Our range has play food but nothing to cook it on or keep it in. We want a small play kitchen with a fridge, for children of three and over, that stands on a child's table.

1. Play features: a fridge with two compartments, two cooking rings, a sink with a tap, closed storage below the worktop, and four control knobs. Include a pot with lid, a pan and two utensils. It is all pretend: no water, no electricity.
2. Each fridge compartment takes four of our play-food boxes standing upright. A box is 50 x 50 mm and 110 mm tall.
3. With everything shut, it is no more than 520 mm long, 185 mm deep and 440 mm high. The cooking surface is no more than 250 mm above the table.
4. Mass without packing: 4 kg or less.
5. We expect to sell 20,000 a year. The packed cost at the factory gate should not exceed 18 euros.
6. It ships flat. A parent builds it with a hand screwdriver and no more than 35 screws.
7. Doors open at least 100 degrees, stay shut by themselves and open with a pull of 8 N or less. A 5 mm rod must not pass through the hinge gap at any angle.
8. Knobs turn all the way round. Knobs and tap lever stay where they are put.
9. It carries a child leaning on the worktop with 50 N, and 20 N of toys on any shelf.
10. It survives 60 N on anything that stands up from the worktop, and 60 N at the handle of a door forced against its open stop.
11. Knobs and handles stay on under a 90 N pull. Nothing that is dangerous if swallowed may come loose under the same pull.
12. Shut, it stays upright on a 10 degree slope.
13. It meets EN 71 parts 1 to 3. It is used indoors and wiped with a damp cloth.
14. Visible parts are of renewable material, like the rest of our range.

# The design

**What the loads say**

Leaning and toys are mild loads. The hard case is a door forced against its open stop. The stop lies close to the hinge and the handle far from it, so 60 N at the handle becomes hundreds of newtons at the hinge. That case sizes the hinges and limits the width of a door.

**Where the fridge goes**

A fridge under the worktop gives the smallest footprint. Two compartments of 120 mm and three 9 mm boards put the worktop at 267 mm even without feet, above the 250 mm limit. So the fridge stands at the left, 396 mm high, and the worktop lies beside it at 217 mm. The hobs rise 5 mm above that.

Four boxes need 100 x 100 mm. The fridge is 143 mm wide inside, with about 122 mm of depth behind the hinge fittings. The compartments are 181 and 159 mm high.

The cupboard space is 271 mm wide between fridge wall and right side. One door across it would have its handle 247.5 mm from the hinge. With the stop 8.2 mm from the hinge, each pin would take (60 x 247.5 / 8.2 - 60) / 2 = 875 N, or 31 MPa on 5.6 mm of a 5 mm pin. MDF bears about 30. A divider and two doors bring this down to 363 N a pin.

**One sheet thickness for the boards**

Solid beech boards need gluing up, and birch plywood costs more per sheet. The cost aim decides for painted MDF. Thirteen pieces, nine body boards and four doors, are routed from 9 mm sheet.

In 6 mm board a 2.1 mm pilot in the edge would leave under 2 mm on each side; 9 mm leaves 3.4. At 12 mm the MDF alone would weigh about 4.0 kg, and the rest adds 0.4, over the limit. Routing asks for a radius in inside corners (3.5 mm here), and the edges are rounded to 1 mm for the child's hands.

The two backs are plain 3 mm rectangles in 3.4 mm grooves. They stiffen the body against racking and need no screws. The sink is a recess 6 mm deep in the counter, which saves a separate tray and leaves a 3 mm floor.

**Doors that stand on pins**

Butt hinges on inset doors would need short screws in the doors' 9 mm edges, where MDF splits easily. A pin set straight into the door's end would have only 2 mm of MDF on either side. Instead, an L-shaped steel bracket is screwed to the inner face at the top and bottom of each door, with a 5 mm pin riveted in its flange. The pins stand in holes in the boards above and below, and assembly traps them.

The axis is 7.5 mm from the side board and 7 mm behind the front. The door's short tail, with its rounded edge, swings on a radius of 6.4 mm, so it clears the side by 1.1 mm. The swing ends at 121 degrees, when the door's outer face meets the side's front edge.

The two sides and the fridge wall, on which the doors close up, stand 1.5 mm behind the other boards' front edges. Level with them, they would leave a wedge of up to 5.6 mm beside a half-open door, enough for a small fingertip; set back, they leave 4.8 mm. The price is a stop 8.2 mm from the hinge instead of 9.1.

In the fridge each pin takes (60 x 119.5 / 8.2 - 60) / 2 = 407 N. A long pin stands at least 5.9 mm deep and bears at 15 MPa. Two pins share one hole through the 9 mm shelf, so these are 4.3 mm long. At the worse end of its door's vertical play, such a pin stands 3.7 mm deep and bears at about 24 MPa.

The bracket is symmetric, so one shape serves all eight corners. At 160,000 a year it is stamped from 1.21 mm strip in a progressive die; the pins are cold headed.

**A rail thick enough for pins**

The cupboard doors' upper pins stand in the lower edge of the fascia. In 9 mm board a 5.4 mm hole, 7 mm behind the front, would break out at the back. The fascia is therefore 12 mm beech. Its back then lies in the plane of the shut doors' inner faces, so the cupboard catches screw flat onto it.

**Catches and small magnets**

A spring catch wears and needs setting. A 6 mm magnet in a beech block, facing a steel disc in the door, does neither. A loose magnet is the worst thing a child could swallow, so each one is countersunk, screwed through its middle and glued.

The block must stay on too. Screws driven from a fridge catch into its board would have 6.5 mm of MDF to hold in, and might let go near 55 N when the catch is prised off by its front edge. So two 3 x 20 screws come through the board from the far side, and their heads show on the fridge wall and the shelf. At 90 N the front one takes 90 x 37 / (17 + 6 x 6 / 17) = 174 N. Its 7 mm of full thread in beech hold about 3 x 7 x 20 = 420 N, and its head loads the MDF round it with 174 / (3.14 x 6 x 7.6) = 1.2 MPa in shear, which is little.

**Knobs and tap that stay put**

A screw alone would clamp a knob or leave it loose, depending on who drives it. Here it clamps the knob to a 12 mm nylon sleeve that turns in the fascia. The sleeve's length leaves 1.7 mm for a 2 mm felt washer, however hard the screw is driven. The tap lever squeezes the same felt, set by a binding screw that is locked with adhesive.

**What stands on the worktop**

The backsplash is 102 mm high. Pushed back at its top with 60 N and held only by its three screws, it would load each with 60 x 102 / (3 x 4.5) = 453 N in MDF edge. So the 12 mm plywood tap is screwed to both counter and backsplash, and braces it.

Pot, pan and lid are turned from beech, and one lid fits both vessels. Their grips, and the utensils, are routed from 5 mm plywood, which does not split along one grain.

**Order of assembly**

The factory fits brackets, handles, catches, knobs, hobs, lever and grips. The parent then:
1. screws fridge wall and divider to the base, slides in the cupboard back and adds the right side;
2. stands the cupboard doors in their holes and lowers the fascia over their pins;
3. stands up the lower fridge door and fits the shelf over it;
4. screws tap and backsplash to the counter, and fits the counter;
5. adds the left side, fridge back, upper door and fridge top.

That is 28 body screws and 2 for the tap. Dowels join counter and divider.

**Check against the brief**

- Play features: met, all of point 1 is there.
- Renewable visible parts: not met in full. Screw heads, brackets and other small fittings are metal or nylon, and the client must be asked to allow them.
- Boxes: met; four need 100 x 100 x 110 mm, and the lower of the two heights is 159 mm.
- Size: met, at 469.5 x 166.7 x 396 mm over the knobs; cooking surface at 222 mm.
- Mass: met by estimate. 4.0 litres of MDF at 0.75 kg is 3.0 kg; the rest brings it to about 3.4.
- Cost: not costed; a priced parts list has to show 18 euros or less, packed, before release. One board thickness, one bracket and plain backs serve it.
- Flat pack: met, with 30 screws. Two lie close under the shelf and need a driver with a shank over 143 mm.
- Door angle: met, at 121 degrees.
- Staying shut and door pull: to be tested; estimated at about 4 N.
- Hinge gap: met, at 3.7 mm with play. In front of it a shallow wedge up to 4.8 mm wide closes as the door opens, so fingertips need a test.
- Knobs turning all round: met, as they have no stop. Staying put, for knobs and lever: to be tested.
- Toys on shelves: met. 20 x 143 / 4 on a 136.5 x 9 mm section is 0.4 MPa. Even all 80 N of toys at the middle of the base, 80 x 423 / 4 on 150 x 9 mm, gives about 4 MPa; MDF breaks at over 20.
- Leaning: to be tested, on the sink's 3 mm floor.
- 60 N on tap and backsplash: to be tested.
- 60 N on an open door: to be tested. The lower fridge door's bracket is estimated to yield from about 66 N, too thin a margin for an estimate: it needs thicker strip, or a closer sum that shows more. Each shelf pin stands only 3.7 mm deep at one end of its door's play, with 4.3 mm of MDF in front of its hole. Whether that edge holds must be worked out; if not, the shelf must be thicker and its pins longer.
- 90 N pull on knobs and handles: to be tested.
- Nothing dangerous loose: to be tested, above all on a fridge catch prised off its board by its front edge. By the sum above its screws hold at 90 N. A cupboard catch pushed in at its lower end has less to spare: its lower screw takes 90 x 53 / (27.5 + 9.5 x 9.5 / 27.5) = 155 N, and 4.7 mm of full thread hold about 2.9 x 4.7 x 20 = 270 N.
- Slope: met by estimate. The centre of mass is below 198 mm and shifts by at most 35 mm; it lies about 63 mm behind the front of the feet.
- EN 71: to be tested. MDF swells if water gets through the paint, so wiping with a damp cloth is to be tested too, above all on the routed edges.

design.py (build123d, millimetres) builds the pieces and their assembly, and ends with product, the parts list, where each made piece names the folder of its shop programs. Its other words: bodies: what moves as one, the first standing still; joins: how the copies of a body hold; joints: a tree, each at 0 in the pose drawn; holds_by: the pair that keeps a setting, or hand, or load; loose: taken away before the rest moves; stops: copies that meet at the end of a range; order: each copy with the way it comes from, and how far; show: about six seconds of the product at work; carries: the load of its use; yearly: how many are made in a year; spec: the ratings, loads, sizes and flows of such a product.

FILE: design.py
"""Wooden toy kitchen: fridge, counter with hobs and sink, four doors, four knobs, cookware."""
from collections import namedtuple
from math import asin, atan2, cos, degrees, hypot, radians

from build123d import *


# Body
T = 9  # board thickness
EDGE_R, CORNER_R, INSIDE_R = 1, 1.5, 3.5  # eased edges, outer and inner corners of an outline
DEPTH, HEIGHT = 150, 396
JAMB_IN = 1.5  # sides and fridge wall stand back from the other boards' front edges, to keep the wedge beside an opening door under 5
FRIDGE_W, CUPBOARD_W = 143, 131  # clear openings
BASE_Z, COUNTER_Z, SHELF_Z, TOP_Z = 29, 208, 219, HEIGHT - T  # undersides
WALL_X = T + FRIDGE_W  # left faces
DIVIDER_X = WALL_X + T + CUPBOARD_W
RIGHT_X = DIVIDER_X + T + CUPBOARD_W
FLOOR_Z, WORKTOP_Z, MIDDLE_X = BASE_Z + T, COUNTER_Z + T, DIVIDER_X + T / 2
FASCIA_H = 39
FASCIA_T = 12  # a beech rail, since two pivots stand in its edge
FASCIA_Z = COUNTER_Z - FASCIA_H
FOOT_W, ARCH_H = 28, 18
TOP_OVER = 0.5
COUNTER_OVER, COUNTER_BOW, COUNTER_R = 28, 14, 20  # the bowed end beyond the right side
SPLASH_H, SPLASH_BOW, SPLASH_R = 102, 27, 30
SINK_X, SINK_Y, SINK_L, SINK_W, SINK_DEEP, SINK_R = 361.5, 68, 89, 68, 6, 3.5  # a rimless recess in the counter
BACK_T, BACK_PLAY = 3, 0.4  # backs stand in grooves
GROOVE_Y, GROOVE_W, GROOVE_DEEP = 139, BACK_T + BACK_PLAY, 2.5
INNER_DEPTH = 136.5  # shelf and divider end short of the backs

# Fasteners: countersunk wood screws 3 and 2, pan-head screws 2.9, beech dowels 4
SCREW_D, SCREW_HEAD, CLEAR_D, PILOT_D, PILOT_SPARE = 3, 6, 3.3, 2.1, 0.6
BODY_SCREW, HANDLE_SCREW, TAP_SCREW, BLOCK_SCREW, CATCH_SCREW, KNOB_SCREW, BRACKET_SCREW = 25, 20, 20, 20, 19, 22, 8  # lengths
MAGNET_SCREW_D, MAGNET_SCREW, MAGNET_PILOT_D = 2, 10, 1.4  # it passes through the magnet and keeps it in
TAPPING_D, TAPPING_HEAD, TAPPING_HEAD_H = 2.9, 5.5, 2.4
POST_HEAD, POST_HEAD_H = 8, 1.5  # binding screw M3: the lever's axle
POST_D, POST_L, POST_M, POST_BORE, POST_SCREW = 4, 20, 3, 11, 10  # the post ends inside the tap, even with the thinnest plywood
SCREW_IN = 25  # from the front and the back
COUNTER_SCREW_YS, FASCIA_SCREW_ZS, SPLASH_PITCH = (56, 115), (13, 31), 100
DOWEL_D, DOWEL_L, DOWEL_IN, GLUE_GAP = 4, 16, 6, 0.1
FIT, RUNNING_FIT = 0.2, 0.4  # play in mortises, and round what turns in wood
SLEEVE_D, SLEEVE_L, SLEEVE_EDGE = 6, 12, 0.2  # nylon spacer M3: a knob's axle, whose length fixes the friction
WASHER_D, WASHER_BORE, WASHER_T, WASHER_SEAT_D = 9, 3.2, 0.8, 10  # wide nylon washer M3
FELT_D, FELT_BORE, FELT_T, FELT_GAP = 10, 6.2, 2, 1.7  # friction washers, squeezed into the gap

# Doors and their pivots
DOOR_GAP, PIVOT_IN, END_PLAY = 2, 7.5, 0.6
DOOR_BACK, PIVOT_Y = FASCIA_T, 7  # shut doors and pins stand back from the boards' front edges
DOOR_INNER = DOOR_BACK - PIVOT_Y  # from the pivot to the door's faces
DOOR_OUTER = T - DOOR_INNER
PIN_D, PIN_L, PIN_CHAMFER, PIVOT_DEEP = 5, 6.5, 0.3, 7
SHELF_PIN_L = 4.3  # two pins share one hole in the shelf
COLLAR_D, COLLAR_H, NECK_D, PIN_HEAD_D, PIN_HEAD_H = 7.5, 0.6, 3, 4.6, 0.5
HEAD_SEAT_D, HEAD_SEAT_DEEP = 5, 1  # room for the rivet head, so that the flange bears on the door's end
SHEET, BEND_R, NECK_HOLE = 1.21, EDGE_R, NECK_D + 0.1  # 18 gauge strip
BRACKET_W, BRACKET_H, BRACKET_ZS, BRACKET_HOLE, LEAF_R = 11, 24.5, (7.5, 19.5), 3.2, 5
FLANGE_R = 3
DOOR_LIFT = COLLAR_H + SHEET
HANDLE_L, HANDLE_W, HANDLE_H, HANDLE_IN, HANDLE_PITCH = 68, 13, 18, 14, 50
HOLLOW_R, HOLLOW_DEEP, HOLLOW_Z = 8, 1.8, 8.5
MAGNET_D, MAGNET_H, STRIKER_H, MAGNET_IN = 6, 3, 2, 8.5
BLOCK_W, BLOCK_L, BLOCK_IN, BLOCK_MAGNET = 15, 17, 9, 8
BLOCK_DEEP, BLOCK_SCREW_ZS = 37, (20, 31)  # two screws through the board hold a fridge catch
TAB_L, TAB_T, TAB_R, TAB_SCREW_YS = 53, 12, 3, (18, 36)  # the cupboard catch runs up the back of the fascia

# Knobs and dials
KNOB_D, KNOB_T, KNOB_H, KNOB_R, RIB_W = 24, 7, 15, 0.5, 8
KNOB_XS, KNOB_TURNS = (-96.5, -42, 42, 96.5), (-38, -43, -55, -48)
TICKS, TICK_R, TICK_L, TICK_W, TICK_DEEP = 12, 14.5, 3, 1, 0.8
DASH_R, DASH_L, DASH_FROM, DASH_STEP, DASH_GROWTH = 16.8, 2.4, 150, 15, 0.12
DASHES = [(DASH_FROM + i * DASH_STEP, TICK_W + i * DASH_GROWTH) for i in range(TICKS - 1)]  # angle, width
END_TICK = DASH_FROM + len(DASHES) * DASH_STEP  # a thin stroke ends each heat scale

# Hobs, tap, cookware
SMALL_T = 5  # hobs, grips and utensils
HOB_D, HOB_XS = 49, (203, 270.5)
HOB_IN = 1  # each hob is let into the counter
TAP_T, TAP_H, SPOUT_Z = 12, 79, 41
TAP_W, TAP_R, TAP_SCREW_ZS = 17, 27.5, (33, 48)  # the tap is screwed to counter and backsplash, and braces it
TAP_Y = DEPTH - T - TAP_W / 2
LEVER_Y, LEVER_Z, LEVER_D, LEVER_L, LEVER_W = 130, 26, 20, 17.5, 8
FELT_SEAT_D, FELT_SEAT = FELT_D + 0.5, 0.7  # in the lever
AXLE_L = TAP_T + FELT_GAP + T - FELT_SEAT  # between the heads; the screw is set to the felt's squeeze, and adhesive locks it there
POT_D, POT_H, PAN_H = 48, 25, 13
POT_BORE = 36  # pot and pan take the same lid
POT_FLOOR = 4
LID_T, SPIGOT_D, SPIGOT_H = 4, POT_BORE - 1, 5
GRIP_D, GRIP_Z, POT_GRIP_OUT, LID_GRIP_OUT = 20, 14, 1, 3.5  # the grips' centres stand clear of pot and lid
GRIP_IN, GRIP_ROOT_R = 4.5, 7  # a pot grip's root has the shape of the slot cutter's path
STALK_L, STALK_W, STALK_Z, STALK_IN = 47, 14, 7.5, 5  # the pan's handle
SPOON_L, BOWL_D, SPOON_END, STEM_W, BLEND_R = 82, 28, (30, 19), 12, 8
SPATULA_L, BLADE, BLADE_R = 80, (30, 27), 3
SPOON_LEAN = 25  # from the spoon's low edge to where it lies on the sink's edge
POT_XY, POT_TURN, PAN_XY, PAN_TURN = (197.5, 71), -6, (272.5, 72), -65
UTENSIL_X, SPATULA_Y = 5, -18

# Which way a screw's head or a hole's mouth faces
UP, DOWN, LEFT, RIGHT, FRONT, REAR = (0, 0, 0), (180, 0, 0), (0, -90, 0), (0, 90, 0), (90, 0, 0), (-90, 0, 0)
ON_Z = (Align.CENTER, Align.CENTER, Align.MIN)


def upright(x):
    return Plane.YZ.offset(x).location


def facing(x, y, z):
    return Location((x, y, z), FRONT)


def pair(x, z, way, ys=(SCREW_IN, DEPTH - SCREW_IN)):
    return [Location((x, y, z), way) for y in ys]


# Where the boards stand; each is drawn lying flat
LEFT_AT, WALL_AT, DIVIDER_AT, RIGHT_AT = upright(0), upright(WALL_X), upright(DIVIDER_X), upright(RIGHT_X)
BASE_AT, SHELF_AT, TOP_AT = Pos(T, 0, BASE_Z), Pos(T, 0, SHELF_Z), Pos(-TOP_OVER, 0, TOP_Z)
COUNTER_AT, FASCIA_AT = Pos(WALL_X + T, 0, COUNTER_Z), facing(MIDDLE_X, FASCIA_T, FASCIA_Z + FASCIA_H / 2)
SPLASH_AT, DOOR_AT = facing(MIDDLE_X + T / 2, DEPTH, WORKTOP_Z), facing(0, DOOR_INNER, 0)
TAP_AT = upright(SINK_X - TAP_T / 2) * Pos(TAP_Y, WORKTOP_Z)
BASE_L, FASCIA_L, SPLASH_L = RIGHT_X - T, RIGHT_X - WALL_X - T, RIGHT_X - WALL_X

SCREWS = {  # (through, into): places of the heads
    ("wall", "shelf"): pair(WALL_X + T, SHELF_Z + T / 2, RIGHT),
    ("base", "wall"): pair(WALL_X + T / 2, BASE_Z, DOWN),
    ("base", "divider"): pair(MIDDLE_X, BASE_Z, DOWN),
    ("right", "base"): pair(RIGHT_X + T, BASE_Z + T / 2, RIGHT),
    ("wall", "fascia"): [Location((WALL_X, FASCIA_T / 2 + JAMB_IN, FASCIA_Z + z), LEFT) for z in FASCIA_SCREW_ZS],
    ("right", "fascia"): [Location((RIGHT_X + T, FASCIA_T / 2 + JAMB_IN, FASCIA_Z + z), RIGHT) for z in FASCIA_SCREW_ZS],
    ("counter", "tap"): [Location((SINK_X, TAP_Y, COUNTER_Z), DOWN)],
    ("counter", "splash"): [Location((MIDDLE_X + T / 2 + s * SPLASH_PITCH, DEPTH - T / 2, COUNTER_Z), DOWN) for s in (-1, 0, 1)],
    ("wall", "counter"): pair(WALL_X, COUNTER_Z + T / 2, LEFT, COUNTER_SCREW_YS),
    ("counter", "right"): pair(RIGHT_X + T / 2, WORKTOP_Z, UP),
    ("left", "base"): pair(0, BASE_Z + T / 2, LEFT),
    ("left", "shelf"): pair(0, SHELF_Z + T / 2, LEFT),
    ("top", "left"): pair(T / 2, HEIGHT, UP),
    ("top", "wall"): pair(WALL_X + T / 2, HEIGHT, UP),
}
HOBS = [Pos(x, DEPTH / 2, WORKTOP_Z) for x in HOB_XS]
TAP_SCREWS = [Location((SINK_X, DEPTH, WORKTOP_Z + z), REAR) for z in TAP_SCREW_ZS]
DOWELS = pair(MIDDLE_X, COUNTER_Z, DOWN)  # between counter and divider
BLOCKS = [Location((WALL_X, DOOR_BACK, TOP_Z - BLOCK_IN), (-90, 0, 90)), Location((WALL_X - BLOCK_IN, DOOR_BACK, SHELF_Z), (-90, 0, 0))]
BLOCK_SCREWS = [facing(0, -T, z) for z in BLOCK_SCREW_ZS]  # heads on the board's far side, threads in the block
TABS = [Location((MIDDLE_X + s * (T / 2 + MAGNET_IN), DOOR_BACK, FASCIA_Z - MAGNET_IN), (90, 180, 0)) for s in (-1, 1)]
TAB_SCREWS = [Pos(0, y, TAB_T) for y in TAB_SCREW_YS]
BLOCK_HEADS = {  # board: places of the heads
    "wall": [BLOCKS[0] * at for at in BLOCK_SCREWS],
    "shelf": [BLOCKS[1] * at for at in BLOCK_SCREWS],
}
CATCH_SCREWS = [tab * at for tab in TABS for at in TAB_SCREWS]  # into the fascia
MAGNETS = [at * Location((0, y, GLUE_GAP), DOWN) for y, row in ((BLOCK_MAGNET, BLOCKS), (0, TABS)) for at in row]  # their faces


class Door(namedtuple("Door", "name jamb hand width under over boards angle")):
    """An opening and its door; hand 1 is hung on the left. Fittings are placed from the foot of the pivot line."""

    @property
    def height(self):
        return self.over - self.under

    def pivot(self, z):
        return Pos(self.jamb + self.hand * PIVOT_IN, PIVOT_Y, z)

    def frame(self):
        return self.pivot(self.under) * Rot(0, 0, -self.hand * self.angle)

    def brackets(self):
        return [Pos(0, 0, COLLAR_H), Location((0, 0, self.height - END_PLAY - COLLAR_H), (0, 180, 0))]

    def bracket_screws(self):
        return [b * Location((0, DOOR_INNER + SHEET, z), REAR) for b in self.brackets() for z in BRACKET_ZS]

    def handle(self):
        return facing(self.hand * (self.width - PIVOT_IN - DOOR_GAP - HANDLE_IN), -DOOR_OUTER, self.height / 2)

    def handle_screws(self):
        return [self.handle() * Location((0, s * HANDLE_PITCH / 2, -T), DOWN) for s in (-1, 1)]

    def striker(self):
        return facing(self.hand * (self.width - PIVOT_IN - MAGNET_IN), DOOR_INNER, self.height - MAGNET_IN)


DOORS = UPPER, LOWER, CUPBOARD_L, CUPBOARD_R = [
    Door("Upper fridge door", T, 1, FRIDGE_W, SHELF_Z + T, TOP_Z, ("shelf", "top"), 104.5),
    Door("Lower fridge door", T, 1, FRIDGE_W, FLOOR_Z, SHELF_Z, ("base", "shelf"), 104),
    Door("Left cupboard door", WALL_X + T, 1, CUPBOARD_W, FLOOR_Z, FASCIA_Z, ("base", "fascia"), 88.5),
    Door("Right cupboard door", RIGHT_X, -1, CUPBOARD_W, FLOOR_Z, FASCIA_Z, ("base", "fascia"), 94),
]

# Grooves for the backs, in each board's own plane: (from, to, height of the face)
RUN_OUT = GROOVE_DEEP + GROOVE_W
GROOVES = {
    "left": [((GROOVE_Y, FLOOR_Z - RUN_OUT), (GROOVE_Y, TOP_Z + RUN_OUT), T)],
    "right": [((GROOVE_Y, FLOOR_Z - RUN_OUT), (GROOVE_Y, COUNTER_Z + RUN_OUT), 0)],
    "wall": [((GROOVE_Y, FLOOR_Z - RUN_OUT), (GROOVE_Y, TOP_Z + RUN_OUT), 0),
             ((GROOVE_Y, FLOOR_Z - RUN_OUT), (GROOVE_Y, COUNTER_Z + GROOVE_DEEP), T)],  # the counter's end covers where it stops
    "base": [((-RUN_OUT, GROOVE_Y), (BASE_L + RUN_OUT, GROOVE_Y), T)],
    "top": [((TOP_OVER + T - GROOVE_DEEP, GROOVE_Y), (TOP_OVER + WALL_X + GROOVE_DEEP, GROOVE_Y), 0)],
    "counter": [((-RUN_OUT, GROOVE_Y), (FASCIA_L + GROOVE_DEEP, GROOVE_Y), 0)],
}


# Outlines of the routed pieces
def rectangle(x0, y0, x1, y1):
    with BuildSketch() as outline:
        with Locations(((x0 + x1) / 2, (y0 + y1) / 2)):
            RectangleRounded(abs(x1 - x0), y1 - y0, CORNER_R)
    return outline.sketch


def side_outline(height):
    with BuildSketch() as outline:
        with Locations((JAMB_IN, 0)):
            Rectangle(DEPTH - JAMB_IN, height, align=Align.MIN)
        with Locations((DEPTH / 2, 0)):
            SlotOverall(DEPTH - 2 * FOOT_W, 2 * ARCH_H, mode=Mode.SUBTRACT)
        rows = outline.vertices().group_by(Axis.Y)
        fillet(rows[0] + rows[-1], CORNER_R)
    return outline.sketch


def divider_outline():
    notch = FASCIA_T + INSIDE_R  # the cutter's radius lies behind the fascia
    with BuildSketch() as outline:
        Polygon((0, FLOOR_Z), (INNER_DEPTH, FLOOR_Z), (INNER_DEPTH, COUNTER_Z), (notch, COUNTER_Z), (notch, FASCIA_Z), (0, FASCIA_Z), align=None)
        corners = outline.vertices().sort_by_distance((notch, FASCIA_Z))
        fillet(corners[1:], CORNER_R)
        fillet(outline.vertices().sort_by_distance((notch, FASCIA_Z))[0], INSIDE_R)
    return outline.sketch


def arch(width, height, bow, radius):
    x, side = width / 2, height - bow
    with BuildSketch() as outline:
        with BuildLine():
            Polyline((-x, side), (-x, 0), (x, 0), (x, side))
            ThreePointArc((x, side), (0, height), (-x, side))
        make_face()
        fillet(outline.vertices().group_by(Axis.Y)[-1], radius)
        fillet(outline.vertices().group_by(Axis.Y)[0], CORNER_R)
    return outline.sketch


def door_outline(door):
    return rectangle(door.hand * (DOOR_GAP - PIVOT_IN), DOOR_LIFT,
                     door.hand * (door.width - PIVOT_IN - DOOR_GAP), door.height - END_PLAY - DOOR_LIFT)


def tap_outline():
    bend_z, reach = TAP_H - TAP_R, 2 * TAP_R - TAP_W  # reach of the spout
    with BuildSketch() as outline:
        with BuildLine():
            Line((0, 0), (0, bend_z))
            ThreePointArc((0, bend_z), (-reach / 2, TAP_H - TAP_W / 2), (-reach, bend_z))
            Line((-reach, bend_z), (-reach, SPOUT_Z))
        trace(line_width=TAP_W)
        fillet(outline.vertices().filter_by_position(Axis.Y, 0, SPOUT_Z + 1), CORNER_R)
    return outline.sketch


def lever_outline():
    with BuildSketch() as outline:
        Circle(LEVER_D / 2)
        Rectangle(LEVER_W, LEVER_L, align=(Align.CENTER, Align.MAX))
        fillet(outline.vertices().group_by(Axis.Y)[1], INSIDE_R)
        fillet(outline.vertices().group_by(Axis.Y)[0], CORNER_R)
    return outline.sketch


def pot_grip_outline():
    """As it lies in the pot, whose axis is the origin."""
    with BuildSketch() as outline:
        with Locations((POT_D / 2 + POT_GRIP_OUT, 0)):
            Circle(GRIP_D / 2)
        split(bisect_by=Plane.YZ.offset(POT_D / 2 - GRIP_IN))
        fillet(outline.vertices().group_by(Axis.X)[0], GRIP_ROOT_R)
    return outline.sketch


def spoon_outline():
    end_x = SPOON_L - BOWL_D / 2 - SPOON_END[0] / 2
    with BuildSketch() as outline:
        Circle(BOWL_D / 2)
        Rectangle(end_x, STEM_W, align=(Align.MIN, Align.CENTER))
        with Locations((end_x, 0)):
            SlotOverall(*SPOON_END)
        fillet([v for v in outline.vertices() if abs(abs(v.Y) - STEM_W / 2) < 0.01], BLEND_R)
    return outline.sketch


def spatula_outline():
    with BuildSketch() as outline:
        RectangleRounded(*BLADE, BLADE_R, align=(Align.MIN, Align.CENTER))
        SlotOverall(SPATULA_L, STEM_W, align=(Align.MIN, Align.CENTER))
        fillet([v for v in outline.vertices() if abs(v.X - BLADE[0]) < 0.01 and abs(v.Y) < STEM_W / 2 + 0.01], INSIDE_R)
    return outline.sketch


OUTLINES = {
    "left": side_outline(TOP_Z), "right": side_outline(COUNTER_Z), "wall": rectangle(JAMB_IN, FLOOR_Z, DEPTH, TOP_Z),
    "divider": divider_outline(), "base": rectangle(0, 0, BASE_L, DEPTH), "shelf": rectangle(0, 0, FRIDGE_W, INNER_DEPTH),
    "top": rectangle(0, 0, WALL_X + T + 2 * TOP_OVER, DEPTH), "splash": arch(SPLASH_L, SPLASH_H, SPLASH_BOW, SPLASH_R),
    "counter": Location((0, DEPTH / 2), -90) * arch(DEPTH, FASCIA_L + T + COUNTER_OVER, COUNTER_BOW, COUNTER_R),
    "fascia": rectangle(-FASCIA_L / 2, -FASCIA_H / 2, FASCIA_L / 2, FASCIA_H / 2), "tap": tap_outline(),
    "stalk": rectangle(0, -STALK_W / 2, STALK_L, STALK_W / 2),
}


# Features that many pieces share
def flat(outline, thickness, eased=True):
    with BuildPart() as piece:
        extrude(outline, amount=thickness, dir=(0, 0, 1))
        if eased:
            fillet(piece.edges().filter_by(Plane.XY), EDGE_R)
    return piece.part


def make_disc(d, height, bore=0):
    with BuildPart() as disc:
        Cylinder(d / 2, height, align=ON_Z)
        if bore:
            Hole(bore / 2)
    return disc.part


def within(place, others):
    return Locations(*[place.inverse() * other for other in others])


def countersink():
    CounterSinkHole(CLEAR_D / 2, SCREW_HEAD / 2, depth=T, counter_sink_angle=90)


def pilot(screw_length):
    Hole(PILOT_D / 2, screw_length + PILOT_SPARE)


def dowel_hole():
    with Locations((0, 0, DOWEL_L / 2 - DOWEL_IN)):
        Cylinder((DOWEL_D + GLUE_GAP) / 2, DOWEL_L + 1, mode=Mode.SUBTRACT)


def disc_seat(depth):
    Hole((MAGNET_D + GLUE_GAP) / 2, depth)


def magnet_seat():
    disc_seat(MAGNET_H + GLUE_GAP)
    Hole(MAGNET_PILOT_D / 2, MAGNET_SCREW + PILOT_SPARE)


def board(name, place, thickness=T):
    """A routed board with its share of the body's grooves, screws, dowels and pivots."""
    with BuildPart() as piece:
        add(flat(OUTLINES[name], thickness))
        for start, end, z in GROOVES.get(name, []):
            with BuildSketch(Plane.XY.offset(z)):
                SlotArc(Edge.make_line(start, end), GROOVE_W)
            extrude(amount=GROOVE_DEEP, both=True, mode=Mode.SUBTRACT)
        for (through, into), screws in SCREWS.items():
            with within(place, screws):
                if name == through:
                    countersink()
                if name == into:
                    pilot(BODY_SCREW)
        if name in BLOCK_HEADS:
            with within(place, BLOCK_HEADS[name]):
                countersink()
        if name == "fascia":
            with within(place, CATCH_SCREWS):
                pilot(CATCH_SCREW)
        if name in ("counter", "divider"):
            with within(place, DOWELS):
                dowel_hole()
        for door in DOORS:
            if name in door.boards:
                with within(place, [door.pivot(door.under if name == door.boards[0] else door.over)]):
                    Hole((PIN_D + RUNNING_FIT) / 2, PIVOT_DEEP)
    return piece.part


# The body
def make_left_side():
    return board("left", LEFT_AT)


def make_right_side():
    return board("right", RIGHT_AT)


def make_fridge_wall():
    return board("wall", WALL_AT)


def make_divider():
    return board("divider", DIVIDER_AT)


def make_base():
    return board("base", BASE_AT)


def make_shelf():
    return board("shelf", SHELF_AT)


def make_fridge_top():
    return board("top", TOP_AT)


def make_backsplash():
    with BuildPart() as splash:
        add(board("splash", SPLASH_AT))
        with within(SPLASH_AT, TAP_SCREWS):
            countersink()
    return splash.part

def make_counter():
    with BuildPart() as counter:
        add(board("counter", COUNTER_AT))
        with BuildSketch(Plane.XY.offset(T)):
            with Locations((SINK_X - WALL_X - T, SINK_Y)):
                RectangleRounded(SINK_L, SINK_W, SINK_R)
        extrude(amount=-SINK_DEEP, mode=Mode.SUBTRACT)
        with within(COUNTER_AT, HOBS):
            Hole((HOB_D + FIT) / 2, HOB_IN)
    return counter.part

def make_fascia():
    with BuildPart() as fascia:
        add(board("fascia", FASCIA_AT, FASCIA_T))
        with Locations(*[Location((x, 0, 0), DOWN) for x in KNOB_XS]):
            CounterBoreHole((SLEEVE_D + RUNNING_FIT) / 2, WASHER_SEAT_D / 2, FASCIA_T + FELT_GAP - SLEEVE_L)
        with BuildSketch(Plane.XY.offset(FASCIA_T)):
            with Locations(*[(x, 0) for x in KNOB_XS[2:]]), PolarLocations(TICK_R, TICKS):
                SlotOverall(TICK_L, TICK_W)
            with Locations(*[(x, 0) for x in KNOB_XS[:2]]), PolarLocations(DASH_R, 1, END_TICK):
                SlotOverall(TICK_L, TICK_W)
            for angle, width in DASHES:
                with Locations(*[(x, 0) for x in KNOB_XS[:2]]), PolarLocations(DASH_R, 1, angle):
                    RectangleRounded(width, DASH_L, 0.4)
        extrude(amount=-TICK_DEEP, mode=Mode.SUBTRACT)
    return fascia.part


def back(width, height):
    spare = 2 * GROOVE_DEEP - 2 * BACK_PLAY
    with BuildPart() as sheet:
        Box(width + spare, BACK_T, height + spare, align=ON_Z)
    return sheet.part


def make_fridge_back():
    return back(FRIDGE_W, TOP_Z - FLOOR_Z)


def make_cupboard_back():
    return back(FASCIA_L, COUNTER_Z - FLOOR_Z)


# Doors and fittings
def door_leaf(door):
    with BuildPart() as leaf:
        add(flat(door_outline(door), T))
        with within(DOOR_AT, door.handle_screws()):
            countersink()
        with within(DOOR_AT, door.bracket_screws()):
            pilot(BRACKET_SCREW)
        with within(DOOR_AT, [door.striker()]):
            disc_seat(STRIKER_H)
        with within(DOOR_AT, [at * Pos(0, 0, SHEET) for at in door.brackets()]):
            Hole(HEAD_SEAT_D / 2, HEAD_SEAT_DEEP)
    return leaf.part


def make_upper_fridge_door():
    return door_leaf(UPPER)


def make_lower_fridge_door():
    return door_leaf(LOWER)


def make_left_cupboard_door():
    return door_leaf(CUPBOARD_L)


def make_right_cupboard_door():
    return door_leaf(CUPBOARD_R)


def make_handle():
    with BuildPart() as handle:
        with BuildSketch(Plane.XZ):
            RectangleRounded(HANDLE_W, HANDLE_H, EDGE_R, align=(Align.CENTER, Align.MIN))
            with Locations(*[(s * (HANDLE_W / 2 + HOLLOW_R - HOLLOW_DEEP), HOLLOW_Z) for s in (-1, 1)]):
                Circle(HOLLOW_R, mode=Mode.SUBTRACT)
        extrude(amount=HANDLE_L / 2, both=True)
        with GridLocations(0, HANDLE_PITCH, 1, 2):
            pilot(HANDLE_SCREW - T)
    return handle.part


def make_pivot_bracket():
    """The pin stands on the z axis; the flange lies on the door's end, the leaf on its inner face."""
    outside = DOOR_INNER + SHEET
    with BuildPart() as bracket:
        with BuildSketch(Plane.YZ) as section:
            Polygon((-DOOR_OUTER, 0), (outside, 0), (outside, BRACKET_H), (DOOR_INNER, BRACKET_H),
                    (DOOR_INNER, SHEET), (-DOOR_OUTER, SHEET), align=None)
            fillet(section.vertices().sort_by_distance((DOOR_INNER, SHEET))[0], BEND_R)
            fillet(section.vertices().sort_by_distance((outside, 0))[0], BEND_R + SHEET)
        extrude(amount=BRACKET_W / 2, both=True)
        fillet(bracket.edges().filter_by(Axis.Z).group_by(Axis.Y)[0], FLANGE_R)
        fillet(bracket.edges().filter_by(Axis.Y).group_by(Axis.Z)[-1], LEAF_R)
        Hole(NECK_HOLE / 2)
        with Locations(*[Location((0, outside, z), REAR) for z in BRACKET_ZS]):
            Hole(BRACKET_HOLE / 2, 2 * SHEET)
    return bracket.part


def pivot_pin(length, head_d=PIN_HEAD_D, head_h=PIN_HEAD_H):
    with BuildPart() as pin:
        with Locations((0, 0, -COLLAR_H - length)):
            Cylinder(PIN_D / 2, length, align=ON_Z)
        chamfer(pin.edges().sort_by(Axis.Z)[0], PIN_CHAMFER)
        for z, d, h in (-COLLAR_H, COLLAR_D, COLLAR_H), (0, NECK_D, SHEET), (SHEET, head_d, head_h):
            with Locations((0, 0, z)):
                Cylinder(d / 2, h, align=ON_Z)
    return pin.part


def make_pivot_pin():
    return pivot_pin(PIN_L)


def make_shelf_pin():
    return pivot_pin(SHELF_PIN_L)


def make_fridge_catch():
    """The door meets the face z = 0; the face y = 0 is screwed to its board."""
    with BuildPart() as block:
        Box(BLOCK_L, BLOCK_W, BLOCK_DEEP, align=(Align.CENTER, Align.MIN, Align.MIN))
        with Locations((0, BLOCK_MAGNET)):
            magnet_seat()
        with Locations(*BLOCK_SCREWS):
            pilot(BLOCK_SCREW)
    return block.part


def tab_outline():
    with BuildSketch() as outline:
        with Locations((0, TAB_L / 2 - BLOCK_W / 2)):
            RectangleRounded(BLOCK_W, TAB_L, TAB_R)
    return outline.sketch


def make_cupboard_catch():
    with BuildPart() as tab:
        extrude(tab_outline(), amount=TAB_T)
        magnet_seat()
        with Locations(*TAB_SCREWS):
            Hole(CLEAR_D / 2)
    return tab.part


def make_knob():
    with BuildPart() as knob:
        Cylinder(KNOB_D / 2, KNOB_T, align=ON_Z)
        fillet(knob.edges().filter_by(GeomType.CIRCLE), KNOB_R)
        with BuildSketch():
            Circle(KNOB_D / 2 - KNOB_R)  # the rib ends inside the rim's rounding, not flush with it
            Rectangle(KNOB_D, RIB_W, mode=Mode.INTERSECT)
        extrude(amount=KNOB_H)
        fillet(knob.edges().group_by(Axis.Z)[-1].filter_by(GeomType.CIRCLE), KNOB_R)
        pilot(KNOB_SCREW - WASHER_T - SLEEVE_L)
    return knob.part


# On the counter
def make_hob():
    return make_disc(HOB_D, HOB_IN + SMALL_T)


def make_tap():
    with BuildPart() as tap:
        add(board("tap", TAP_AT, TAP_T))
        with within(TAP_AT, TAP_SCREWS):
            pilot(TAP_SCREW)
        with Locations((LEVER_Y - TAP_Y, LEVER_Z)):
            Hole((POST_D + FIT) / 2)
    return tap.part


def make_tap_lever():
    with BuildPart() as lever:
        add(flat(lever_outline(), T))
        with Locations((0, 0, T)):
            CounterBoreHole((POST_D + RUNNING_FIT) / 2, FELT_SEAT_D / 2, FELT_SEAT)
    return lever.part


def vessel(height):
    with BuildPart() as body:
        Cylinder(POT_D / 2, height, align=ON_Z)
        with Locations((0, 0, height)):
            Hole(POT_BORE / 2, height - POT_FLOOR)
        fillet(body.edges().filter_by(GeomType.CIRCLE), EDGE_R)
    return body.part


def make_pot():
    with BuildPart() as pot:
        add(vessel(POT_H))
        with BuildSketch(Plane.XY.offset(GRIP_Z)):  # mortises
            add(pot_grip_outline())
            mirror(about=Plane.YZ)
        extrude(amount=(SMALL_T + FIT) / 2, both=True, mode=Mode.SUBTRACT)
    return pot.part


def make_pan():
    with BuildPart() as pan:
        add(vessel(PAN_H))
        with BuildSketch(Plane.YZ.offset(POT_D / 2)):
            with Locations((0, STALK_Z)):
                RectangleRounded(STALK_W + FIT, SMALL_T + FIT, EDGE_R)  # mortise
        extrude(amount=-STALK_IN, mode=Mode.SUBTRACT)
    return pan.part


def make_lid():
    with BuildPart() as lid:
        Cylinder(POT_D / 2, LID_T, align=ON_Z)
        fillet(lid.edges().filter_by(GeomType.CIRCLE), EDGE_R)
        with Locations((0, 0, -SPIGOT_H)):
            Cylinder(SPIGOT_D / 2, SPIGOT_H, align=ON_Z)
        fillet(lid.edges().sort_by(Axis.Z)[0], EDGE_R)
        with Locations(facing(0, 0, LID_T + LID_GRIP_OUT)):
            Cylinder(GRIP_D / 2, SMALL_T + FIT, mode=Mode.SUBTRACT)  # round-bottomed mortise
    return lid.part


def make_pot_grip():
    return flat(pot_grip_outline(), SMALL_T, eased=False)


def make_lid_grip():
    return make_disc(GRIP_D, SMALL_T)


def make_pan_handle():
    return flat(OUTLINES["stalk"], SMALL_T)


def make_spoon():
    return flat(spoon_outline(), SMALL_T, eased=False)


def make_spatula():
    return flat(spatula_outline(), SMALL_T, eased=False)


# Bought parts
def screw(profile, top, recess=3):
    with BuildPart() as part:
        with BuildSketch(Plane.XZ):
            Polygon(*profile, align=None)
        revolve(axis=Axis.Z)
        with BuildSketch(Plane.XY.offset(top)):  # cross recess
            Rectangle(recess, recess / 4)
            Rectangle(recess / 4, recess)
        extrude(amount=-recess / 3, mode=Mode.SUBTRACT)
    return part.part


def make_wood_screw(length, d=SCREW_D):
    r = d / 2
    return screw([(0, -length), (0.1, -length), (r, 1.2 * d - length), (r, -r), (d, 0), (0, 0)], 0, d)


def make_pan_screw(length):
    r, head, top = TAPPING_D / 2, TAPPING_HEAD / 2, TAPPING_HEAD_H
    return screw([(0, -length), (0.3, -length), (r, 2.3 - length), (r, 0), (head, 0), (head, top - 1), (head - 1, top), (0, top)], top)


def make_magnet():
    with BuildPart() as magnet:
        with Locations((0, 0, -MAGNET_H)):
            Cylinder(MAGNET_D / 2, MAGNET_H, align=ON_Z)
        CounterSinkHole((MAGNET_SCREW_D + FIT) / 2, MAGNET_SCREW_D, counter_sink_angle=90)
    return magnet.part


def make_knob_sleeve():
    with BuildPart() as sleeve:
        Cylinder(SLEEVE_D / 2, SLEEVE_L, align=ON_Z)
        chamfer(sleeve.edges().filter_by(GeomType.CIRCLE), SLEEVE_EDGE)
        Hole(WASHER_BORE / 2)
    return sleeve.part


def binding_half(shank):
    head = POST_HEAD / 2
    return screw(shank + [(head, 0), (head, POST_HEAD_H / 3), (head / 2, POST_HEAD_H), (0, POST_HEAD_H)], POST_HEAD_H)


def make_lever_post():
    r, m = POST_D / 2, POST_M / 2
    return binding_half([(0, POST_BORE - POST_L), (m, POST_BORE - POST_L), (m, -POST_L), (r, -POST_L), (r, 0)])


def make_lever_screw():
    return binding_half([(0, -POST_SCREW), (POST_M / 2, -POST_SCREW), (POST_M / 2, 0)])


# Where the small pieces stand
KNOBS = [FASCIA_AT * Pos(x, 0, FASCIA_T + FELT_GAP) for x in KNOB_XS]  # their backs
AXLE_AT = TAP_AT * Pos(LEVER_Y - TAP_Y, LEVER_Z, TAP_T)
POT_AT = Location((*POT_XY, WORKTOP_Z + SMALL_T), POT_TURN)
PAN_AT = Location((*PAN_XY, WORKTOP_Z + SMALL_T), PAN_TURN)
LID_AT = Pos(POT_AT.position) * Pos(0, 0, POT_H)
SINK_AT = Pos(SINK_X - SINK_L / 2, SINK_Y, WORKTOP_Z - SINK_DEEP)
SPOON_TILT = degrees(asin(SINK_DEEP / SPOON_LEAN))
SPOON_SKEW = degrees(asin((BOWL_D - SPOON_END[1]) / (2 * SPOON_L - BOWL_D - SPOON_END[1])))
SPOON_AT = (SINK_AT * Pos(UTENSIL_X + BOWL_D / 2, SINK_W / 2 - SPOON_LEAN * cos(radians(SPOON_TILT)))
            * Rot(SPOON_TILT, 0, 0) * Pos(0, BOWL_D / 2) * Rot(0, 0, -SPOON_SKEW))

if __name__ == "__main__":
    body_screw, handle_screw, tap_screw, block_screw = (make_wood_screw(n) for n in (BODY_SCREW, HANDLE_SCREW, TAP_SCREW, BLOCK_SCREW))
    knob_screw, bracket_screw, catch_screw = (make_pan_screw(n) for n in (KNOB_SCREW, BRACKET_SCREW, CATCH_SCREW))
    magnet, magnet_screw, striker = make_magnet(), make_wood_screw(MAGNET_SCREW, MAGNET_SCREW_D), make_disc(MAGNET_D, STRIKER_H)
    washer, felt, sleeve = make_disc(WASHER_D, WASHER_T, WASHER_BORE), make_disc(FELT_D, FELT_T, FELT_BORE), make_knob_sleeve()
    handle, bracket, pin, shelf_pin = make_handle(), make_pivot_bracket(), make_pivot_pin(), make_shelf_pin()
    block, tab, knob, hob, grip = make_fridge_catch(), make_cupboard_catch(), make_knob(), make_hob(), make_pot_grip()
    dowel = make_disc(DOWEL_D, DOWEL_L)
    assembly = Compound(children=[
        BASE_AT * make_base(),  # Base-1
        LEFT_AT * make_left_side(),  # Left side-1
        RIGHT_AT * make_right_side(),  # Right side-1
        WALL_AT * make_fridge_wall(),  # Fridge wall-1
        DIVIDER_AT * make_divider(),  # Divider-1
        SHELF_AT * make_shelf(),  # Shelf-1
        TOP_AT * make_fridge_top(),  # Fridge top-1
        COUNTER_AT * make_counter(),  # Counter-1
        FASCIA_AT * make_fascia(),  # Fascia-1
        SPLASH_AT * make_backsplash(),  # Backsplash-1
        Pos(T + FRIDGE_W / 2, GROOVE_Y, FLOOR_Z - GROOVE_DEEP) * make_fridge_back(),  # Fridge back-1
        Pos(MIDDLE_X, GROOVE_Y, FLOOR_Z - GROOVE_DEEP) * make_cupboard_back(),  # Cupboard back-1
        *[at * body_screw for row in SCREWS.values() for at in row],  # Body screw
        *[at * Pos(0, 0, -DOWEL_IN) * dowel for at in DOWELS],  # Dowel
        *[at * block for at in BLOCKS],  # Fridge catch
        *[at * tab for at in TABS],  # Cupboard catch
        *[at * block_screw for row in BLOCK_HEADS.values() for at in row],  # Block screw
        *[at * catch_screw for at in CATCH_SCREWS],  # Catch screw
        *[at * magnet for at in MAGNETS],  # Magnet
        *[at * magnet_screw for at in MAGNETS],  # Magnet screw
        UPPER.frame() * DOOR_AT * make_upper_fridge_door(),  # Upper fridge door-1
        LOWER.frame() * DOOR_AT * make_lower_fridge_door(),  # Lower fridge door-1
        CUPBOARD_L.frame() * DOOR_AT * make_left_cupboard_door(),  # Left cupboard door-1
        CUPBOARD_R.frame() * DOOR_AT * make_right_cupboard_door(),  # Right cupboard door-1
        *[d.frame() * d.handle() * handle for d in DOORS],  # Handle
        *[d.frame() * at * handle_screw for d in DOORS for at in d.handle_screws()],  # Handle screw
        *[d.frame() * d.striker() * striker for d in DOORS],  # Striker
        *[d.frame() * at * bracket for d in DOORS for at in d.brackets()],  # Pivot bracket
        *[d.frame() * at * pin for d in DOORS for at, on in zip(d.brackets(), d.boards) if on != "shelf"],  # Pivot pin
        *[d.frame() * at * shelf_pin for d in DOORS for at, on in zip(d.brackets(), d.boards) if on == "shelf"],  # Shelf pin
        *[d.frame() * at * bracket_screw for d in DOORS for at in d.bracket_screws()],  # Bracket screw
        *[at * Rot(0, 0, turn) * knob for at, turn in zip(KNOBS, KNOB_TURNS)],  # Knob
        *[at * Pos(0, 0, -FELT_GAP) * felt for at in KNOBS],  # Felt washer
        *[at * Pos(0, 0, -SLEEVE_L) * sleeve for at in KNOBS],  # Knob sleeve
        *[at * Pos(0, 0, -SLEEVE_L - WASHER_T) * washer for at in KNOBS],  # Knob washer
        *[at * Location((0, 0, -SLEEVE_L - WASHER_T), DOWN) * knob_screw for at in KNOBS],  # Knob screw
        *[at * Pos(0, 0, -HOB_IN) * hob for at in HOBS],  # Hob
        TAP_AT * make_tap(),  # Tap-1
        AXLE_AT * Pos(0, 0, -AXLE_L) * make_tap_lever(),  # Tap lever-1
        AXLE_AT * Pos(0, 0, -TAP_T - FELT_T) * felt,  # Felt washer-5
        AXLE_AT * Location((0, 0, -AXLE_L), DOWN) * make_lever_post(),  # Lever post-1
        AXLE_AT * make_lever_screw(),  # Lever screw-1
        *[at * tap_screw for at in TAP_SCREWS],  # Tap screw
        POT_AT * make_pot(),  # Pot-1
        *[POT_AT * Location((0, 0, GRIP_Z - SMALL_T / 2), a) * grip for a in (180, 0)],  # Pot grip
        LID_AT * make_lid(),  # Lid-1
        LID_AT * facing(0, SMALL_T / 2, LID_T + LID_GRIP_OUT) * make_lid_grip(),  # Lid grip-1
        PAN_AT * make_pan(),  # Pan-1
        PAN_AT * Pos(POT_D / 2 - STALK_IN, 0, STALK_Z - SMALL_T / 2) * make_pan_handle(),  # Pan handle-1
        SPOON_AT * make_spoon(),  # Spoon-1
        SINK_AT * Pos(UTENSIL_X, SPATULA_Y) * make_spatula(),  # Spatula-1
    ])


def copies(piece, i, each=1):
    """The names of the i-th set of copies."""
    return [f"{piece}-{i * each + k + 1}" for k in range(each)]


def put(names, way=None, travel=30):
    names = [names] if isinstance(names, str) else names
    return {"put": names, "from": list(way), "travel": travel} if way else {"put": names}


def drive(way, *joints):
    """The body screws of these joints."""
    rows = [joint for joint, row in SCREWS.items() for _ in row]
    return put([f"Body screw-{n}" for n, joint in enumerate(rows, 1) if joint in joints], way)


def let_down(name, lift, forward):
    """Brought in from the front, and let down."""
    return {"put": [name], "path": [[0, 0, lift], [0, -forward, 0]]}


def catch(i):
    return {"group": CATCHES[i], "steps": [put(CATCHES[i]), put(copies("Magnet", i), NY), put(copies("Magnet screw", i), NY)]}

def hang(i):
    """A door gets its fittings on the bench, and is stood in its lower hole; the next board traps it."""
    door = DOORS[i]
    inward = door.frame().y_axis.direction
    steps = [put(f"{door.name}-1"), put(copies("Striker", i), inward), put(copies("Handle", i), -inward), put(copies("Handle screw", i, 2), inward)]
    for bracket, pin, way in zip(copies("Pivot bracket", i, 2), PINS[i], (NZ, PZ)):
        steps += [{"group": f"riveted {bracket}", "steps": [put(bracket), put(pin, way, 10)]}, put(f"@riveted {bracket}", way)]
    return [{"group": door.name, "steps": steps + [put(copies("Bracket screw", i, 4), inward, 10)]}, let_down(f"@{door.name}", 10, 30)]

WHITE, GREY, MINT, TEAL, GREEN = "#f0f0f2 paint", "#c4c7d1 paint", "#80d8cd paint", "#26898a paint", "#66d2ba paint"
PX, NX, PY, NY, PZ, NZ = (1, 0, 0), (-1, 0, 0), (0, 1, 0), (0, -1, 0), (0, 0, 1), (0, 0, -1)
# A door opens until its face meets the eased edge of the jamb; the lever turns until its tail meets the backsplash.
JAMB = (PIVOT_IN + EDGE_R, PIVOT_Y - JAMB_IN - EDGE_R)
SWING = 180 - degrees(asin((DOOR_OUTER + EDGE_R) / hypot(*JAMB)) + atan2(JAMB[1], JAMB[0]))
TAIL = (LEVER_L - CORNER_R, LEVER_W / 2 - CORNER_R)
LEVER_BACK = degrees(asin((DEPTH - T - LEVER_Y - CORNER_R) / hypot(*TAIL)) - atan2(TAIL[1], TAIL[0]))
CATCHES = ["Fridge catch-1", "Fridge catch-2", "Cupboard catch-1", "Cupboard catch-2"]
JAMBS = ["Left side-1", "Left side-1", "Fridge wall-1", "Right side-1"]
PINS = [["Shelf pin-1", "Pivot pin-1"], ["Pivot pin-2", "Shelf pin-2"], copies("Pivot pin", 1, 2), copies("Pivot pin", 2, 2)]
KNOB_NAMES = [f"knob {i + 1}" for i in range(len(KNOBS))]

product = {
    "name": "Wooden toy kitchen with fridge",
    "yearly": 20000,
    "pieces": {
        **{name: {"folder": name.lower().replace(" ", "_"), "material": material, "finish": finish} for material, finish, names in [
            ("MDF", WHITE, ["Left side", "Right side", "Fridge wall", "Divider"]),
            ("MDF", GREY, ["Base", "Shelf", "Fridge top", "Counter"]),
            ("MDF", "#b4bebd paint", ["Fridge back", "Cupboard back"]),
            ("MDF", "#c6d0d8 paint", ["Backsplash"]),
            ("MDF", MINT, [d.name for d in DOORS]),
            ("MDF", "#747a7c paint", ["Hob"]),
            ("beech", MINT, ["Fascia"]),
            ("beech", TEAL, ["Handle"]),
            ("beech", "#d81e32 paint", ["Knob"]),
            ("beech", GREEN, ["Pot", "Lid", "Pan"]),
            ("beech", "beech", ["Fridge catch", "Cupboard catch"]),
            ("plywood", "#b6b6a8 paint", ["Tap", "Tap lever"]),
            ("plywood", TEAL, ["Pot grip", "Lid grip", "Pan handle"]),
            ("plywood", "maple", ["Spoon", "Spatula"]),
            ("steel DC01", "zinc steel", ["Pivot bracket"]),
            ("cold-heading steel C10C", "zinc steel", ["Pivot pin", "Shelf pin"])] for name in names},
        "Body screw": {"bought": f"WOOD 3x{BODY_SCREW}"},
        "Handle screw": {"bought": f"WOOD 3x{HANDLE_SCREW}"},
        "Tap screw": {"bought": f"WOOD 3x{TAP_SCREW}"},
        "Block screw": {"bought": f"WOOD 3x{BLOCK_SCREW}"},
        "Catch screw": {"bought": f"TAPPING 2.9x{CATCH_SCREW}"},
        "Magnet screw": {"bought": f"WOOD {MAGNET_SCREW_D}x{MAGNET_SCREW}"},
        "Knob screw": {"bought": f"TAPPING 2.9x{KNOB_SCREW}"},
        "Bracket screw": {"bought": f"TAPPING 2.9x{BRACKET_SCREW}"},
        "Knob sleeve": {"bought": "round spacer M3 x 12, bore 3.2, outside 6, nylon", "material": "pa6", "finish": "natural white nylon", "grams": 0.28},
        "Knob washer": {"bought": "plastic washer M3, 3.2 x 9 x 0.8, wide, nylon", "material": "pa66", "finish": "white nylon", "grams": 0.05},
        "Felt washer": {"bought": "felt washer 6.2 x 10 x 2", "material": "felt", "finish": "grey felt", "grams": 0.03},
        "Lever post": {"bought": f"binding post sleeve M3, 4 x {POST_L}, head 8", "material": "mild steel S235", "finish": "zinc steel", "grams": 2,
                       "threads": [{"male": False, "d": POST_M, "pitch": 0.5, "from": [0, 0, -POST_L], "to": [0, 0, POST_BORE - POST_L]}]},
        "Lever screw": {"bought": "binding screw M3 x 10, head 8", "material": "mild steel S235", "finish": "zinc steel", "grams": 1,
                        "threads": [{"male": True, "d": POST_M, "pitch": 0.5, "from": [0, 0, 0], "to": [0, 0, -POST_SCREW]}]},
        "Magnet": {"bought": "countersunk neodymium magnet 6 x 3, hole 2.2, nickel plated", "material": "neodymium", "finish": "chrome", "grams": 0.5},
        "Striker": {"bought": "steel counter disc for magnets 6 x 2, plated", "material": "mild steel S235", "finish": "zinc steel", "grams": 0.4},
        "Dowel": {"bought": "wood dowel 4 x 16, beech", "material": "beech", "finish": "beech", "grams": 0.15},
    },
    "bodies": {
        "body": ["Base-1"],
        **{d.name: [f"{d.name}-1"] + PINS[i] + [c for piece, each in (("Handle", 1), ("Handle screw", 2), ("Striker", 1), ("Pivot bracket", 2),
                                                                     ("Bracket screw", 4)) for c in copies(piece, i, each)]
           for i, d in enumerate(DOORS)},
        **{name: [f"{piece}-{n}" for piece in ("Knob", "Knob sleeve", "Knob washer", "Knob screw")] for n, name in enumerate(KNOB_NAMES, 1)},
        "lever": ["Tap lever-1"], "lid": ["Lid-1", "Lid grip-1"], "pan": ["Pan-1", "Pan handle-1"],
    },
    "joins": [
        *[[pin, f"Pivot bracket-{n}", "stake"] for n, pin in enumerate(sum(PINS, []), 1)],
        *[[f"Striker-{i + 1}", f"{d.name}-1", "glue"] for i, d in enumerate(DOORS)],
        *[[f"Magnet-{n}", block, "glue"] for n, block in enumerate(CATCHES, 1)],  # as well as screwed
        ["Dowel-1", "Divider-1", "glue"], ["Dowel-2", "Divider-1", "glue"],  # they stand dry in the counter
        *[[f"Knob screw-{n}", f"Knob-{n}", "glue"] for n in range(1, 5)], ["Lever screw-1", "Lever post-1", "glue"],  # thread adhesive
        ["Hob-1", "Counter-1", "glue"], ["Hob-2", "Counter-1", "glue"],  # bare face in bare recess
        ["Pot grip-1", "Pot-1", "glue"], ["Pot grip-2", "Pot-1", "glue"], ["Lid grip-1", "Lid-1", "glue"], ["Pan handle-1", "Pan-1", "glue"],
        ["Pot-1", "Hob-1", "rests"], ["Spoon-1", "Counter-1", "rests"], ["Spatula-1", "Counter-1", "rests"],
    ],
    "joints": [
        # The magnet holds only the shut door, with about 4 N; open, a door stays because its axis is upright
        *[{"name": d.name, "type": "hinge", "on": "body", "moves": d.name, "at": d.frame().position, "axis": [0, 0, -d.hand],
           "range": [-d.angle, SWING - d.angle], "holds_by": [f"Striker-{i + 1}", f"Magnet-{i + 1}"]} for i, d in enumerate(DOORS)],
        *[{"name": name, "type": "hinge", "on": "body", "moves": name, "at": at.position, "axis": PY,
           "holds_by": [f"Felt washer-{i + 1}", f"Knob-{i + 1}"]} for i, (name, at) in enumerate(zip(KNOB_NAMES, KNOBS))],
        {"name": "lever", "type": "hinge", "on": "body", "moves": "lever", "at": AXLE_AT.position, "axis": NX,
         "range": [-LEVER_BACK, 180 + LEVER_BACK], "holds_by": ["Felt washer-5", "Tap lever-1"]},
        {"name": "lid", "type": "slide", "on": "body", "moves": "lid", "at": LID_AT.position, "axis": PZ, "range": [0, 40], "loose": True},
        {"name": "pan", "type": "slide", "on": "body", "moves": "pan", "at": PAN_AT.position, "axis": PZ, "range": [0, 40], "loose": True},
    ],
    "stops": [
        *[{"joint": d.name, "at": -d.angle, "between": [f"{d.name}-1", block]} for d, block in zip(DOORS, CATCHES)],
        *[{"joint": d.name, "at": SWING - d.angle, "between": [f"{d.name}-1", jamb]} for d, jamb in zip(DOORS, JAMBS)],
        *[{"joint": "lever", "at": at, "between": ["Tap lever-1", "Backsplash-1"]} for at in (-LEVER_BACK, 180 + LEVER_BACK)],
    ],
    # The factory rivets, glues and fits knobs and lever, and the buyer screws the boards together; one order stands for both
    "order": [
        put("Base-1"),
        catch(0), {"group": "wall", "steps": [put("Fridge wall-1"), put(f"@{CATCHES[0]}", NX), put(copies("Block screw", 0, 2), PX)]},
        put("@wall", PZ), drive(NZ, ("base", "wall")),
        {"group": "divider", "steps": [put("Divider-1"), put(copies("Dowel", 0, 2), PZ)]},
        put("@divider", PY, 160), drive(NZ, ("base", "divider")),
        put("Cupboard back-1", PX, 290), put("Right side-1", PX), drive(PX, ("right", "base")),
        *hang(2), *hang(3), catch(2), catch(3),
        {"group": "fascia", "steps": [
            put("Fascia-1"), put(f"@{CATCHES[2]}", PY), put(f"@{CATCHES[3]}", PY), put(copies("Catch screw", 0, 4), PY),
            put(copies("Knob sleeve", 0, 4), NY), put(copies("Felt washer", 0, 4), NY), put(copies("Knob", 0, 4), NY),
            put(copies("Knob washer", 0, 4), PY), put(copies("Knob screw", 0, 4), PY)]},
        let_down("@fascia", 60, 40), drive(NX, ("wall", "fascia")), drive(PX, ("right", "fascia")),
        *hang(1), catch(1),
        {"group": "shelf", "steps": [put("Shelf-1"), put(f"@{CATCHES[1]}", NZ), put(copies("Block screw", 1, 2), PZ)]},
        let_down("@shelf", 25, 150), drive(PX, ("wall", "shelf")),
        {"group": "tap", "steps": [put("Tap-1"), put("Felt washer-5", NX), put("Tap lever-1", NX), put("Lever post-1", NX),
                                   put("Lever screw-1", PX)]},
        {"group": "counter", "steps": [put("Counter-1"), put(copies("Hob", 0, 2), PZ), put("@tap", PZ), put("Backsplash-1", PZ),
                                       drive(NZ, ("counter", "tap"), ("counter", "splash")), put(copies("Tap screw", 0, 2), PY)]},
        put("@counter", PZ, 200), drive(NX, ("wall", "counter")), drive(PZ, ("counter", "right")),
        put("Left side-1", NX), drive(NX, ("left", "base"), ("left", "shelf")),
        put("Fridge back-1", PZ, 360), *hang(0), put("Fridge top-1", PZ), drive(PZ, ("top", "left"), ("top", "wall")),
        {"group": "pot", "steps": [put("Pot-1"), put("Pot grip-1", -POT_AT.x_axis.direction), put("Pot grip-2", POT_AT.x_axis.direction)]}, put("@pot", PZ, 200),
        {"group": "lid", "steps": [put("Lid-1"), put("Lid grip-1", PZ)]}, put("@lid", PZ, 200),
        {"group": "pan", "steps": [put("Pan-1"), put("Pan handle-1", PAN_AT.x_axis.direction)]}, put("@pan", PZ, 200),
        put("Spatula-1", PZ, 200), let_down("Spoon-1", 15, 130),
    ],
    "show": [
        {"move": {d.name: -d.angle for d in DOORS}, "seconds": 1.5},
        {"move": {**dict(zip(KNOB_NAMES, (-140, -140, 360, 180))), "lever": 100}, "seconds": 1.5},
        {"move": {"lid": 30, "pan": 25}, "seconds": 0.8},
        {"move": {"lid": 0, "pan": 0, "lever": 0}, "seconds": 0.8},
        {"move": {d.name: 0 for d in DOORS}, "seconds": 1.5},
    ],
    "carries": [{"on": ["Counter-1"], "newtons": 50}, {"on": ["Shelf-1"], "newtons": 20}],
    "spec": {"size": [None, None, 400], "loads": [
        *[{"joint": d.name, "newtons": 60} for d in (UPPER, LOWER, CUPBOARD_R)],  # against the open stop, with the toy held
        {"on": "Knob-1", "newtons": 90, "way": NY}, {"on": "Handle-3", "newtons": 90, "way": NY},  # the toy standards' pull test
        {"on": "Tap-1", "newtons": 60, "way": PX, "at": [SINK_X, DEPTH - T - TAP_R, WORKTOP_Z + TAP_H]},
        {"on": "Backsplash-1", "newtons": 60, "way": PY, "at": [MIDDLE_X, DEPTH - T, WORKTOP_Z + SPLASH_H]},
        *[{"on": CATCHES[i], "newtons": 60, "way": PY, "at": MAGNETS[i].position} for i in (0, 2)]]},
}
product["pieces"]["Pivot pin"]["set"] = product["pieces"]["Shelf pin"]["set"] = True
